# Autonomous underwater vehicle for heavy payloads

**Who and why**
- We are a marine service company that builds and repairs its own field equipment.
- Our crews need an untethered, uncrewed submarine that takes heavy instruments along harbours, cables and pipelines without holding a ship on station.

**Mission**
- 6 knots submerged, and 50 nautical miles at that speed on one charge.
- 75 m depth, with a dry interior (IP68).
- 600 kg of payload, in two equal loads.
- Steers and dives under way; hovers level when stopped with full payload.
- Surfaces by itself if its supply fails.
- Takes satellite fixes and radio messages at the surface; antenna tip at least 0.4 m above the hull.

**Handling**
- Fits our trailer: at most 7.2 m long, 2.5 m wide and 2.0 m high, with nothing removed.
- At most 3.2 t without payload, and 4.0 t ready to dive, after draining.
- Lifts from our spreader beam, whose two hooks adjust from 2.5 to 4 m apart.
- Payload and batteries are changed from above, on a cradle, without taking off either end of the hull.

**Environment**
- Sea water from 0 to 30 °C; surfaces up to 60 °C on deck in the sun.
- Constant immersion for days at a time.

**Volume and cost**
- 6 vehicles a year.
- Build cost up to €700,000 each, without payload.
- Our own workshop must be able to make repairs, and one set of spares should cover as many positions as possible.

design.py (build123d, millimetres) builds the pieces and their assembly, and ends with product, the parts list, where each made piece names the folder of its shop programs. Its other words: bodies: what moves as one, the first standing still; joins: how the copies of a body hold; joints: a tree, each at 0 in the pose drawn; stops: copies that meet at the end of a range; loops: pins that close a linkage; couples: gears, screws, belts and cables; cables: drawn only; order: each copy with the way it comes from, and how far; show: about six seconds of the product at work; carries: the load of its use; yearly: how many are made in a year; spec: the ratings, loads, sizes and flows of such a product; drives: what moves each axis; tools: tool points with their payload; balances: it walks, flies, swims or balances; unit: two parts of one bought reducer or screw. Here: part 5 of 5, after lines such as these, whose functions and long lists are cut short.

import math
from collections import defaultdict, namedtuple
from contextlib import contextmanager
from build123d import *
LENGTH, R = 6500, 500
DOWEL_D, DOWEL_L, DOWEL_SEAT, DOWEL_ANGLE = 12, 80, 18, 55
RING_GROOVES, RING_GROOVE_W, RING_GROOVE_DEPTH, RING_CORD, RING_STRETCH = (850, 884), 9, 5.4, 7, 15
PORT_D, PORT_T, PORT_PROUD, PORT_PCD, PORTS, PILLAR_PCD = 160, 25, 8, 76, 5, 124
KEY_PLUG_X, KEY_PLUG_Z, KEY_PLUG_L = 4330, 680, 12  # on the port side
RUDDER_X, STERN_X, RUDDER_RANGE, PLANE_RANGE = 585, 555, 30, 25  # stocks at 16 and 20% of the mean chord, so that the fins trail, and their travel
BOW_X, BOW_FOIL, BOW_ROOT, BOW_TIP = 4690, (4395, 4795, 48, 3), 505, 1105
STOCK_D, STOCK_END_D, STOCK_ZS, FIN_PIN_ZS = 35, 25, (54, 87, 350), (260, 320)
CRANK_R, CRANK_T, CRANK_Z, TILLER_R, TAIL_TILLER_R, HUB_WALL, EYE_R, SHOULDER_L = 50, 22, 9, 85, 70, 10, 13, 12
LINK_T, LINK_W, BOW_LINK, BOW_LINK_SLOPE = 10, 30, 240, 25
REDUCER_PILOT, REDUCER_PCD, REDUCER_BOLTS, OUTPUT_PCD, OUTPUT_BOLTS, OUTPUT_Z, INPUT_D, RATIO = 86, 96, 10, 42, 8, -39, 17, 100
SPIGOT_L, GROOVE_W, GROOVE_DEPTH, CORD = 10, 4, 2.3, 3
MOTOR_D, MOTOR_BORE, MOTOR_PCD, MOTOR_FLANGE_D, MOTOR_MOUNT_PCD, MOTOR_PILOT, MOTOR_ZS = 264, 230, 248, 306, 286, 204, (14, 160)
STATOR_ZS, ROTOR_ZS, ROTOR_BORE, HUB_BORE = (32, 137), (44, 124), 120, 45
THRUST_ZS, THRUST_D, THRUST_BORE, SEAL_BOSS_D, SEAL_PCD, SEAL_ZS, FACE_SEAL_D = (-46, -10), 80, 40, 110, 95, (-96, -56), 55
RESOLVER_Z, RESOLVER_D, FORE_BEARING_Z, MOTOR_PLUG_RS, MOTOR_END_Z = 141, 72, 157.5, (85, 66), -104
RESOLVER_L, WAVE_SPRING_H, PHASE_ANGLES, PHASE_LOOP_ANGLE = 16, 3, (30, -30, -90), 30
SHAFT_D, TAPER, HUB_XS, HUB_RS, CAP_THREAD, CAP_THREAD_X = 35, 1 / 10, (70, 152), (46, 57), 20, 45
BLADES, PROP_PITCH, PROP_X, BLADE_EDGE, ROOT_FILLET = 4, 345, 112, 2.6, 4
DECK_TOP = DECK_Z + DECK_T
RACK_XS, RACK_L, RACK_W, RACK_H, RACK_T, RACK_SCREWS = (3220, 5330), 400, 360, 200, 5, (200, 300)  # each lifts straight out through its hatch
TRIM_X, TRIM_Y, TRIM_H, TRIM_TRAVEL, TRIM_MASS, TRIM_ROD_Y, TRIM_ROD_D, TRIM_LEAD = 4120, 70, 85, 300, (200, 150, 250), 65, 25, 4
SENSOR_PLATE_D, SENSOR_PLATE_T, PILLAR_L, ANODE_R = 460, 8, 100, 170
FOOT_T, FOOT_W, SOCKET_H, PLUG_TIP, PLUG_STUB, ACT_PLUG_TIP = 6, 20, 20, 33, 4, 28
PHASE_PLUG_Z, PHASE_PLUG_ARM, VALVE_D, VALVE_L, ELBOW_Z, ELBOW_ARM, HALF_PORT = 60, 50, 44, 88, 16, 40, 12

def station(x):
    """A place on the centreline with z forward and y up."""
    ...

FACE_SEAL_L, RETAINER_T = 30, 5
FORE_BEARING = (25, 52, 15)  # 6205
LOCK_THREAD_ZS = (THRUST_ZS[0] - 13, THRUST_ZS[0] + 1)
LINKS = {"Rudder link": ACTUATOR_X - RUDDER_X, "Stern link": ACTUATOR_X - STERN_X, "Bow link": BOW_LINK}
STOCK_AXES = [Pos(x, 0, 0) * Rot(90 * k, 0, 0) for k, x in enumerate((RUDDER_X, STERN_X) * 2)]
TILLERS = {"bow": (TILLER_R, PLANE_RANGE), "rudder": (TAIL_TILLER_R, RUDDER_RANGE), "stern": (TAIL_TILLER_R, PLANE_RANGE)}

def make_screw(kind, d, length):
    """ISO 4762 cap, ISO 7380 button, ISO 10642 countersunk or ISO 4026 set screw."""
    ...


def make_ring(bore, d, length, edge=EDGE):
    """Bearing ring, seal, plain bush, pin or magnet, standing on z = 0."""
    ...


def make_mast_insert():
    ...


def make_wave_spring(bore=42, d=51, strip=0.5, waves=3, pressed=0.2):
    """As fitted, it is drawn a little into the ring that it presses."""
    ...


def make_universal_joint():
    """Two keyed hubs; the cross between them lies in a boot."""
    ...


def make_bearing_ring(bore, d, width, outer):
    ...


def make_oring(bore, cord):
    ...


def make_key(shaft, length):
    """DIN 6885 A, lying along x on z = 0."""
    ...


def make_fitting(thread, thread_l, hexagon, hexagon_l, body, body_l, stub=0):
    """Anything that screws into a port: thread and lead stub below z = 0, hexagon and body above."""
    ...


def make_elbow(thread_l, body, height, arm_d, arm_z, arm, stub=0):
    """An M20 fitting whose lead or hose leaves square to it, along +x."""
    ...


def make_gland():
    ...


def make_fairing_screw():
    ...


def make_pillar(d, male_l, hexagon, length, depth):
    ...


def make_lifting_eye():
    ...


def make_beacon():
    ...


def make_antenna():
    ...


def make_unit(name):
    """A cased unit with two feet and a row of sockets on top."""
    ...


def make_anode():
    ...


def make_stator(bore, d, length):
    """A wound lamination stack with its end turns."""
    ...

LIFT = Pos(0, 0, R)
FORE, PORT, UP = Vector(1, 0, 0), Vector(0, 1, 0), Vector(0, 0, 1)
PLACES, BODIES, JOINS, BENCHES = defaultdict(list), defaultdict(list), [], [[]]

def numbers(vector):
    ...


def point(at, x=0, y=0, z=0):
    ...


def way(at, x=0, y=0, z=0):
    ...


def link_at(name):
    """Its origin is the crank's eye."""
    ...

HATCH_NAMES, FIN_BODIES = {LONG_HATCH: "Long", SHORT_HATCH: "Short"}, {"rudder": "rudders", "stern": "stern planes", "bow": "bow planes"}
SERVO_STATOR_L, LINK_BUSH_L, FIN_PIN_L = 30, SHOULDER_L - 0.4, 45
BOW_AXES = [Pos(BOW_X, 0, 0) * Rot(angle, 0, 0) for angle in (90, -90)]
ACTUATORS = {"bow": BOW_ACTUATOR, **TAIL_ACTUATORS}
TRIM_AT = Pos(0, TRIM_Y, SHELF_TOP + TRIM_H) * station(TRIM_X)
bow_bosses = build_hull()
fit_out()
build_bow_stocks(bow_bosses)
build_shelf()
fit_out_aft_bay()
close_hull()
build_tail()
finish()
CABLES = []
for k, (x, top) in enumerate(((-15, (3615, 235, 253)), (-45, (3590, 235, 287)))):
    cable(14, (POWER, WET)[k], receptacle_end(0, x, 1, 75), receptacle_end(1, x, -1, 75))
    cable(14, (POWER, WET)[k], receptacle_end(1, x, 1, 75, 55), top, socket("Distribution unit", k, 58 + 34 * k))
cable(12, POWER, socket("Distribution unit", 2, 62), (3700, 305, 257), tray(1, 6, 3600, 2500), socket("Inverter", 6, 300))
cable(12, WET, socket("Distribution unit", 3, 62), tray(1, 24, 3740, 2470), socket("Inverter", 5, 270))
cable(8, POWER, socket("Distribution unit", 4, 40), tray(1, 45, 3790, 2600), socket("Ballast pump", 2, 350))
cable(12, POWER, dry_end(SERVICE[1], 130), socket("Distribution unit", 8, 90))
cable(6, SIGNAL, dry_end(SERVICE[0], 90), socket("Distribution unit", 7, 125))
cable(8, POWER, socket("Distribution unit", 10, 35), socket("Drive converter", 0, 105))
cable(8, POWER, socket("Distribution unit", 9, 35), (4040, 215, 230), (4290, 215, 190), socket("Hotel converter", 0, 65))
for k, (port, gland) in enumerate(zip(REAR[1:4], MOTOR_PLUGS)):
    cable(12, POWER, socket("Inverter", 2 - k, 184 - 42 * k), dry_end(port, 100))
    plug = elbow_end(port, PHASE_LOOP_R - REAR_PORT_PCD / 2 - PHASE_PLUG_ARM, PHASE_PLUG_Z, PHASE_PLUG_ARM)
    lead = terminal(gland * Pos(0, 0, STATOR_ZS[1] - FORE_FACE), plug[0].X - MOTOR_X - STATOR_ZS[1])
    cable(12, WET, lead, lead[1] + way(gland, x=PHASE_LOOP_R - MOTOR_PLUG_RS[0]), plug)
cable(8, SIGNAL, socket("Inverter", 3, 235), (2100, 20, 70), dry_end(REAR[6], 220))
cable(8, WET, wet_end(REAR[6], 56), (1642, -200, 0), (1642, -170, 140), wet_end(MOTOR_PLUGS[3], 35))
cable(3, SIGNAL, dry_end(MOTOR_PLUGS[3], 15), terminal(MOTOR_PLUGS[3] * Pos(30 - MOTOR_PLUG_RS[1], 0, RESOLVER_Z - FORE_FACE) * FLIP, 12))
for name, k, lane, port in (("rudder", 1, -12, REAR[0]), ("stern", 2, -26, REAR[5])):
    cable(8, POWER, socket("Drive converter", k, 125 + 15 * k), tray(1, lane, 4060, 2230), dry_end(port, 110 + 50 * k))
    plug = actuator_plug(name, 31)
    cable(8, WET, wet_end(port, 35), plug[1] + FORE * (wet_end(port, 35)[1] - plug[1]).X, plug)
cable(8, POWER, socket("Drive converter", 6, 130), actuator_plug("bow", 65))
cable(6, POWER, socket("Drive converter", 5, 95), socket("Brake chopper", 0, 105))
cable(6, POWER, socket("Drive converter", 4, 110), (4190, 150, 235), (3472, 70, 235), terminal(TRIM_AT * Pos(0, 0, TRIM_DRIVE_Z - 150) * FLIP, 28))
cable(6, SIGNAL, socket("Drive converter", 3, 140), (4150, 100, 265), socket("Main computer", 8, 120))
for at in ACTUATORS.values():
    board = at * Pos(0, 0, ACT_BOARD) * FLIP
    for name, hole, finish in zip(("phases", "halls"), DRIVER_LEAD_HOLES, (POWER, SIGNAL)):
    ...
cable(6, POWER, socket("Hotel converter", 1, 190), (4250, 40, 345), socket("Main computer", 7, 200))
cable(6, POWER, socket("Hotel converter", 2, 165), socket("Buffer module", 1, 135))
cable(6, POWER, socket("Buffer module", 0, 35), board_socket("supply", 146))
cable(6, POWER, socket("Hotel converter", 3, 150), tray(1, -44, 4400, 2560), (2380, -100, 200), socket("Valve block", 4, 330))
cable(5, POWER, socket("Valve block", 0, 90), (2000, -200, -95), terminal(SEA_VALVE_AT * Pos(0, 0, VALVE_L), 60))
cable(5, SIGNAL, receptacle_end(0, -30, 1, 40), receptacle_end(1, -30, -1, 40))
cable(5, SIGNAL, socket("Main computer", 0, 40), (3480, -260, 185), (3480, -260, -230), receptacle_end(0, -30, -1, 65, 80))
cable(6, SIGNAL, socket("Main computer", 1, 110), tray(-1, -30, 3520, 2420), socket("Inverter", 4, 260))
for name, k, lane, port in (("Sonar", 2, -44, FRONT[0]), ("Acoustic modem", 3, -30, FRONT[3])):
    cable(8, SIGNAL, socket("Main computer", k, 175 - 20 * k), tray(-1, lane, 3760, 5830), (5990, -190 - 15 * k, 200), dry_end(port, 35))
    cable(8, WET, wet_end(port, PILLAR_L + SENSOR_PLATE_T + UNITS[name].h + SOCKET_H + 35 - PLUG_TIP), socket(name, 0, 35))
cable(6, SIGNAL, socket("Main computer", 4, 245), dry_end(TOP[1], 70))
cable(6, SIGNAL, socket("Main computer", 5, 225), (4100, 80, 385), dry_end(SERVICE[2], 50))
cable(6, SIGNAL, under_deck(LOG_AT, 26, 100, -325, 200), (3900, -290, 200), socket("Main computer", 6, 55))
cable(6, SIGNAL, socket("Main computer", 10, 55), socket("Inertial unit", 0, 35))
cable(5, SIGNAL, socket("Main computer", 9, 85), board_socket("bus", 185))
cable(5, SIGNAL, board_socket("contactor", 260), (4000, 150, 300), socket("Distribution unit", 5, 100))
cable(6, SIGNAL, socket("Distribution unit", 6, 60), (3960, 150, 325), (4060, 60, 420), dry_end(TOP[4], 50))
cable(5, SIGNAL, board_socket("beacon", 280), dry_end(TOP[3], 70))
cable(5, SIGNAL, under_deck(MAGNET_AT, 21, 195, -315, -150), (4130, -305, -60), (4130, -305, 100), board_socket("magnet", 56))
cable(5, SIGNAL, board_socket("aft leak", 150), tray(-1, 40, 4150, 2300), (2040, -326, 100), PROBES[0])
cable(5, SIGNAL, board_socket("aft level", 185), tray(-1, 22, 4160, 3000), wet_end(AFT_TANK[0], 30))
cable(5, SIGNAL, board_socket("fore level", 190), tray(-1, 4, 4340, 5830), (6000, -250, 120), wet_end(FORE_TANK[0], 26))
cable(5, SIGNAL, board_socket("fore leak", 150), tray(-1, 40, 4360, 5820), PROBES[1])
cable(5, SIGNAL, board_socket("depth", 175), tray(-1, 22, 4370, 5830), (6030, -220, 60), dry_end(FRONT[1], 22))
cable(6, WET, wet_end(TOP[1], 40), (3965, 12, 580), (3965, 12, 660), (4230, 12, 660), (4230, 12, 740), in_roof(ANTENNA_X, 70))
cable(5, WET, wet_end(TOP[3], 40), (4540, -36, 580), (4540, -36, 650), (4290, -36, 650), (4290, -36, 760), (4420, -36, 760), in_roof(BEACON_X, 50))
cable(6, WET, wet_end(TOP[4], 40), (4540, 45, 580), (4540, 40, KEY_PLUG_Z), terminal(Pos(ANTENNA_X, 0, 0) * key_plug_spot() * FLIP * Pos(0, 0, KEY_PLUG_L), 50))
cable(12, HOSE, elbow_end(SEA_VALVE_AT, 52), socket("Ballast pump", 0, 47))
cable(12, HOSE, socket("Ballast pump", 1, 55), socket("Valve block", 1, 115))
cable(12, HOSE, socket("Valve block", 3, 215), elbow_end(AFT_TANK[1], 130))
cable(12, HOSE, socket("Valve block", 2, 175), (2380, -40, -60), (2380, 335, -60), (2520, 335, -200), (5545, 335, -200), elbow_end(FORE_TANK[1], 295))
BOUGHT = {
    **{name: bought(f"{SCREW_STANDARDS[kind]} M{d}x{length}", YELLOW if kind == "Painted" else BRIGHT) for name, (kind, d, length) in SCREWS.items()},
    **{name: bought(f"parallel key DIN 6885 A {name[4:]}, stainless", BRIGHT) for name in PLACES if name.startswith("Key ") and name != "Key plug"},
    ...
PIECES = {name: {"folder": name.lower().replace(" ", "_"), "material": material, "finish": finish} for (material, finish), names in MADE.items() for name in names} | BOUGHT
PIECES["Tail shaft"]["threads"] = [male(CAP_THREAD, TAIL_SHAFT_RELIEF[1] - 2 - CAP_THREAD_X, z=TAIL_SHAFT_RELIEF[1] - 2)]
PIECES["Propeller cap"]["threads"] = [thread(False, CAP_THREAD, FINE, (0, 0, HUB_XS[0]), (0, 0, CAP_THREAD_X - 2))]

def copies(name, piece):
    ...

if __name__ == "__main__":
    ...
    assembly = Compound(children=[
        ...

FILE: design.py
        *copies("Ballast pump", make_unit("Ballast pump")),  # Ballast pump
        *copies("Valve block", make_unit("Valve block")),  # Valve block
        *copies("Bulkhead connector", make_fitting(20, PORT_T, 27, 8, 24, PLUG_TIP - 8, PLUG_STUB)),  # Bulkhead connector
        *copies("Phase connector", make_elbow(PORT_T, 26, PHASE_PLUG_Z + 15, 22, PHASE_PLUG_Z, PHASE_PLUG_ARM, PLUG_STUB)),  # Phase connector
        *copies("Sea inlet", make_fitting(20, HALF_PORT, 27, 8, 25, 45)),  # Sea inlet
        *copies("Sea valve", make_elbow(HALF_PORT, VALVE_D, VALVE_L, 18, ELBOW_Z, ELBOW_ARM)),  # Sea valve
        *copies("Dowel", make_ring(0, DOWEL_D + 0.02, DOWEL_L, 1.5)),  # Dowel
        *copies("Hull O-ring 841", make_oring(RING_GROOVES[0] - RING_GROOVE_W, RING_CORD)),  # Hull O-ring 841
        *copies("Hull O-ring 875", make_oring(RING_GROOVES[1] - RING_GROOVE_W, RING_CORD)),  # Hull O-ring 875
        *copies("Motor O-ring", make_oring(225, CORD)),  # Motor O-ring
        *copies("Thrust bearing inner ring", make_bearing_ring(THRUST_BORE, THRUST_D, 18, False)),  # Thrust bearing inner ring
        *copies("Thrust bearing outer ring", make_bearing_ring(THRUST_BORE, THRUST_D, 18, True)),  # Thrust bearing outer ring
        *copies("Lock nut", make_ring(THRUST_BORE, 58, 9)),  # Lock nut
        *copies("Seal housing O-ring", make_oring(75, CORD)),  # Seal housing O-ring
        *copies("Face seal seat", make_ring(43, FACE_SEAL_D + 0.04, FACE_SEAL_L)),  # Face seal seat
        *copies("Face seal sleeve", make_ring(SHAFT_D - 0.04, 42.8, LOCK_THREAD_ZS[0] - MOTOR_END_Z - 0.2)),  # Face seal sleeve
        *copies("Key 14x9x63", make_key(HUB_BORE, 63)),  # Key 14x9x63
        *copies("Motor rotor", make_ring(ROTOR_BORE, 148, ROTOR_ZS[1] - ROTOR_ZS[0] - 4)),  # Motor rotor
        *copies("Resolver rotor", make_ring(30, 46, RESOLVER_L)),  # Resolver rotor
        *copies("Motor stator", make_stator(150, MOTOR_BORE - 0.06, STATOR_ZS[1] - STATOR_ZS[0])),  # Motor stator
        *copies("Bearing 6205 inner ring", make_bearing_ring(*FORE_BEARING, False)),  # Bearing 6205 inner ring
        *copies("Bearing 6205 outer ring", make_bearing_ring(*FORE_BEARING, True)),  # Bearing 6205 outer ring
        *copies("Resolver stator", make_ring(47, RESOLVER_D, RESOLVER_L)),  # Resolver stator
        *copies("Wave spring", make_wave_spring()),  # Wave spring
        *copies("Phase gland", make_gland()),  # Phase gland
        *copies("Universal joint", make_universal_joint()),  # Universal joint
        *copies("Anode", make_anode()),  # Anode
        *copies("Depth sensor", make_fitting(20, PORT_T, 27, 8, 22, 10, PLUG_STUB)),  # Depth sensor
        *copies("Blank plug", make_fitting(20, PORT_T, 27, 8, 0, 0)),  # Blank plug
        *copies("Pillar", make_pillar(8, 12, 13, PILLAR_L, 16)),  # Pillar
        *copies("Sonar", make_unit("Sonar")),  # Sonar
        *copies("Acoustic modem", make_unit("Acoustic modem")),  # Acoustic modem
        *copies("Vacuum port", make_fitting(20, PORT_T, 27, 8, 20, 18)),  # Vacuum port
        *copies("Relief valve", make_fitting(20, PORT_T, 27, 8, 22, 22)),  # Relief valve
        *copies("Charge socket", make_fitting(20, PORT_T, 27, 8, 24, 17, PLUG_STUB)),  # Charge socket
        *copies("Data socket", make_fitting(20, PORT_T, 27, 8, 24, 17, PLUG_STUB)),  # Data socket
        *copies("Isolator plug", make_fitting(20, PORT_T, 27, 8, 24, 17, PLUG_STUB)),  # Isolator plug
        *copies("Fairing screw", make_fairing_screw()),  # Fairing screw
        *copies("Antenna", make_antenna()),  # Antenna
        *copies("Beacon", make_beacon()),  # Beacon
        *copies("Key plug", make_fitting(12, KEY_PLUG_L, 17, 4, 15, 7)),  # Key plug
        *copies("Mast insert", make_mast_insert()),  # Mast insert
        *copies("Fin pin", make_ring(5.5, 10.04, FIN_PIN_L, 0.8)),  # Fin pin
        *copies("Key 10x8x50", make_key(SHAFT_D, 50)),  # Key 10x8x50
        *copies("Lifting eye", make_lifting_eye()),  # Lifting eye
        *copies("Countersunk screw M8x20", make_screw("Countersunk", 8, 20)),  # Countersunk screw M8x20
        *copies("Cap screw M6x16", make_screw("Cap", 6, 16)),  # Cap screw M6x16
        *copies("Cap screw M8x16", make_screw("Cap", 8, 16)),  # Cap screw M8x16
        *copies("Cap screw M8x20", make_screw("Cap", 8, 20)),  # Cap screw M8x20
        *copies("Set screw M6x10", make_screw("Set", 6, 10)),  # Set screw M6x10
        *copies("Set screw M6x12", make_screw("Set", 6, 12)),  # Set screw M6x12
        *copies("Set screw M6x16", make_screw("Set", 6, 16)),  # Set screw M6x16
        *copies("Cap screw M5x25", make_screw("Cap", 5, 25)),  # Cap screw M5x25
        *copies("Countersunk screw M4x20", make_screw("Countersunk", 4, 20)),  # Countersunk screw M4x20
        *copies("Cap screw M3x6", make_screw("Cap", 3, 6)),  # Cap screw M3x6
        *copies("Countersunk screw M4x16", make_screw("Countersunk", 4, 16)),  # Countersunk screw M4x16
        *copies("Cap screw M6x20", make_screw("Cap", 6, 20)),  # Cap screw M6x20
        *copies("Cap screw M5x20", make_screw("Cap", 5, 20)),  # Cap screw M5x20
        *copies("Cap screw M8x25", make_screw("Cap", 8, 25)),  # Cap screw M8x25
        *copies("Cap screw M8x30", make_screw("Cap", 8, 30)),  # Cap screw M8x30
        *copies("Cap screw M12x65", make_screw("Cap", 12, 65)),  # Cap screw M12x65
        *copies("Cap screw M12x75", make_screw("Cap", 12, 75)),  # Cap screw M12x75
        *copies("Cap screw M6x55", make_screw("Cap", 6, 55)),  # Cap screw M6x55
        *copies("Countersunk screw M6x25", make_screw("Countersunk", 6, 25)),  # Countersunk screw M6x25
        *copies("Painted screw M5x16", make_screw("Painted", 5, 16)),  # Painted screw M5x16
        *copies("Countersunk screw M8x25", make_screw("Countersunk", 8, 25)),  # Countersunk screw M8x25
        *copies("Painted screw M8x30", make_screw("Painted", 8, 30)),  # Painted screw M8x30
        *copies("Set screw M8x35", make_screw("Set", 8, 35)),  # Set screw M8x35
        *copies("Button screw M8x25", make_screw("Button", 8, 25)),  # Button screw M8x25
    ])


def spot_in_product(at):
    return numbers(point(LIFT * at))


def hinge(name, on, at, limit=None):
    return {"name": name, "type": "hinge", "on": on, "moves": name, "at": spot_in_product(at), "axis": numbers(way(at, z=1)), **({"range": [-limit, limit]} if limit else {})}


FIN_AXES = {"bow": (BOW_AXES[0], PLANE_RANGE), "rudder": (STOCK_AXES[0], RUDDER_RANGE), "stern": (STOCK_AXES[1], PLANE_RANGE)}
CRANK_RATED, CRANK_PEAK, CRANK_SPEED = 87, 150, 30  # N m and degrees a second, at 65% efficiency: the reducer's rating, and the driver's limit of 4.2 A
LEVERAGE = {name: tiller / CRANK_R for name, (tiller, _) in TILLERS.items()}  # at neutral, where it is least
PAYLOAD, BOW_PLANE_LIFT, TAIL_FIN_LIFT = 600, 1500, 1000  # kg, and newtons on a fin that is hard over at 6 knots

product = {
    "name": "AUV 65 autonomous underwater vehicle",
    "yearly": 6,
    "pieces": PIECES,
    "bodies": dict(BODIES),
    # The face seal's seat and sleeve grip with their own rubber rings, and fin pins and buffers by their own spring
    "joins": JOINS,
    "joints": [hinge("propeller", "hull", station(PROP_X)),
               *[joint for name, at in ACTUATORS.items() for joint in (
                   hinge(FIN_BODIES[name], "hull", *FIN_AXES[name]), hinge(f"{name} crank", "hull", at), hinge(f"{name} rotor", "hull", at),
                   hinge(f"{name} link", FIN_BODIES[name], link_at(name) * Pos(LINKS[f"{name.title()} link"], 0, LINK_T / 2)))],
               {"name": "trim mass", "type": "slide", "on": "hull", "moves": "trim mass", "at": spot_in_product(TRIM_AT), "axis": numbers(FORE), "range": [-TRIM_TRAVEL, TRIM_TRAVEL]},
               hinge("trim screw", "hull", TRIM_AT)],
    "stops": [{"joint": "trim mass", "at": side * TRIM_TRAVEL, "between": ["Trim mass-1", f"Buffer-{k}"]} for k, side in ((1, -1), (2, 1))],
    "loops": [{"between": [f"{name} link", f"{name} crank"], "at": spot_in_product(link_at(name) * Pos(0, 0, LINK_T / 2)), "axis": numbers(way(at, z=1))} for name, at in ACTUATORS.items()],
    "couples": [*[{"follows": f"{name} rotor", "drive": f"{name} crank", "ratio": -RATIO, "between": [f"Wave generator-{k}", f"Reducer output-{k}"], "unit": True} for k, name in enumerate(ACTUATORS, 1)],
                {"follows": "trim screw", "drive": "trim mass", "ratio": -360 / TRIM_LEAD, "between": ["Lead screw-1", "Lead nut-1"], "unit": True}],
    "drives": [{"joint": "propeller", "by": ["Motor stator-1", "Motor rotor-1"], "rated": 80, "peak": 120, "speed": 900 * 6},
               *[{"joint": FIN_BODIES[name], "by": [f"Servo stator-{k}", f"Servo rotor-{k}"], "rated": int(CRANK_RATED * LEVERAGE[name]), "peak": int(CRANK_PEAK * LEVERAGE[name]),
                  "speed": int(CRANK_SPEED / LEVERAGE[name])} for k, name in enumerate(ACTUATORS, 1)],
               {"joint": "trim mass", "by": ["Trim motor-1", "Trim motor output-1"], "rated": 1400, "peak": 2400, "speed": 10}],
    "tools": [{"on": f"Payload rack-{k}", "at": spot_in_product(Pos(x, 0, DECK_TOP + RACK_H)), "payload_kg": PAYLOAD / 2} for k, x in enumerate(RACK_XS[::-1], 1)],
    "carries": [{"on": ["Payload rack-1", "Payload rack-2"], "newtons": round(PAYLOAD * 9.81)}],
    "balances": True,  # it swims; its low centre of gravity keeps it upright, and ashore it lies on a cradle
    # Rails
    #   100 V: ten 45 Ah modules in parallel, in two plugged stacks, through the distribution unit's isolator, fuses and contactor, 200 A.
    #          The isolator plug beside the sail switches everything off. The charge socket there, 60 A, is dead until its pilot is made.
    #          The key plug on the sail and the control board lie in series in the contactor's coil circuit: either one cuts all drives.
    #    48 V: drive converter, 20 A, fed behind the contactor. The brake chopper holds it under 54 V when the flow drives a fin.
    #    24 V: hotel converter, 20 A, fed ahead of the contactor. If it fails, the buffer module feeds the control board for ten minutes,
    #          and the board drops the weight if the vehicle is submerged.
    #   Thin supply cables carry the CAN pair as well. The units' heat goes into decks and shelf, and through the hull into the sea.
    # Loads
    #   Propulsion motor, 95 A (140 A peak): inverter, three single cables of 25 mm2 through the rear head; resolver and thermistor by a fourth.
    #   Fin motors, 2.5 A (4.2 A peak), their Hall sensors and output encoders: each its driver board, on the drive converter.
    #   Trim motor, 1.5 A: drive converter. Ballast pump, 4 A: distribution unit. Valve block and sea valve, 1.5 A: hotel converter.
    #   Sonar, modem, Doppler log, inertial unit, antenna, data socket, inverter bus and battery bus: main computer.
    #   Contactor and beacon, 0.5 A each; release coil, 0.9 A for two seconds; two leak probes, two level sensors and the depth sensor: control board.
    "cables": CABLES,
    "order": BENCHES[0],
    "show": [{"move": {"propeller": 540, "bow planes": -PLANE_RANGE, "stern planes": PLANE_RANGE, "trim mass": TRIM_TRAVEL}, "seconds": 1.5, "steady": True},
             {"move": {"propeller": 1080, "bow planes": 0, "stern planes": 0, "rudders": RUDDER_RANGE, "trim mass": 0}, "seconds": 1.5, "steady": True},
             {"move": {"propeller": 1800, "rudders": -RUDDER_RANGE}, "seconds": 2, "steady": True},
             {"move": {"propeller": 2340, "bow planes": PLANE_RANGE, "stern planes": -PLANE_RANGE, "trim mass": -TRIM_TRAVEL}, "seconds": 1.5, "steady": True},
             {"move": {"propeller": 2880, "bow planes": 0, "stern planes": 0, "rudders": 0, "trim mass": 0}, "seconds": 1.5, "steady": True}],
    # With about 41 litres in each tank it hovers level. A lighter payload is made up with weights, bolted into the racks.
    "spec": {"size": [LENGTH, 2 * BOW_TIP, None], "grams": 2820000, "volts": 100, "watts": 5400, "ip": 68, "run_hours": 8.3,
             # At 75 m the sea also presses on the hull from outside, with 7.5 bar
             "loads": [{"on": "Bow plane-1", "newtons": BOW_PLANE_LIFT, "way": numbers(UP), "at": spot_in_product(BOW_AXES[0] * Pos(0, 0, (BOW_ROOT + BOW_TIP) / 2))},
                       {"on": "Rudder-1", "newtons": TAIL_FIN_LIFT, "way": numbers(PORT), "at": spot_in_product(STOCK_AXES[0] * Pos(0, 0, FIN_PIN_ZS[1]))},
                       {"joint": "propeller", "newton_metres": 120}, {"in": "Tank half-1", "bar": 18}]},
}
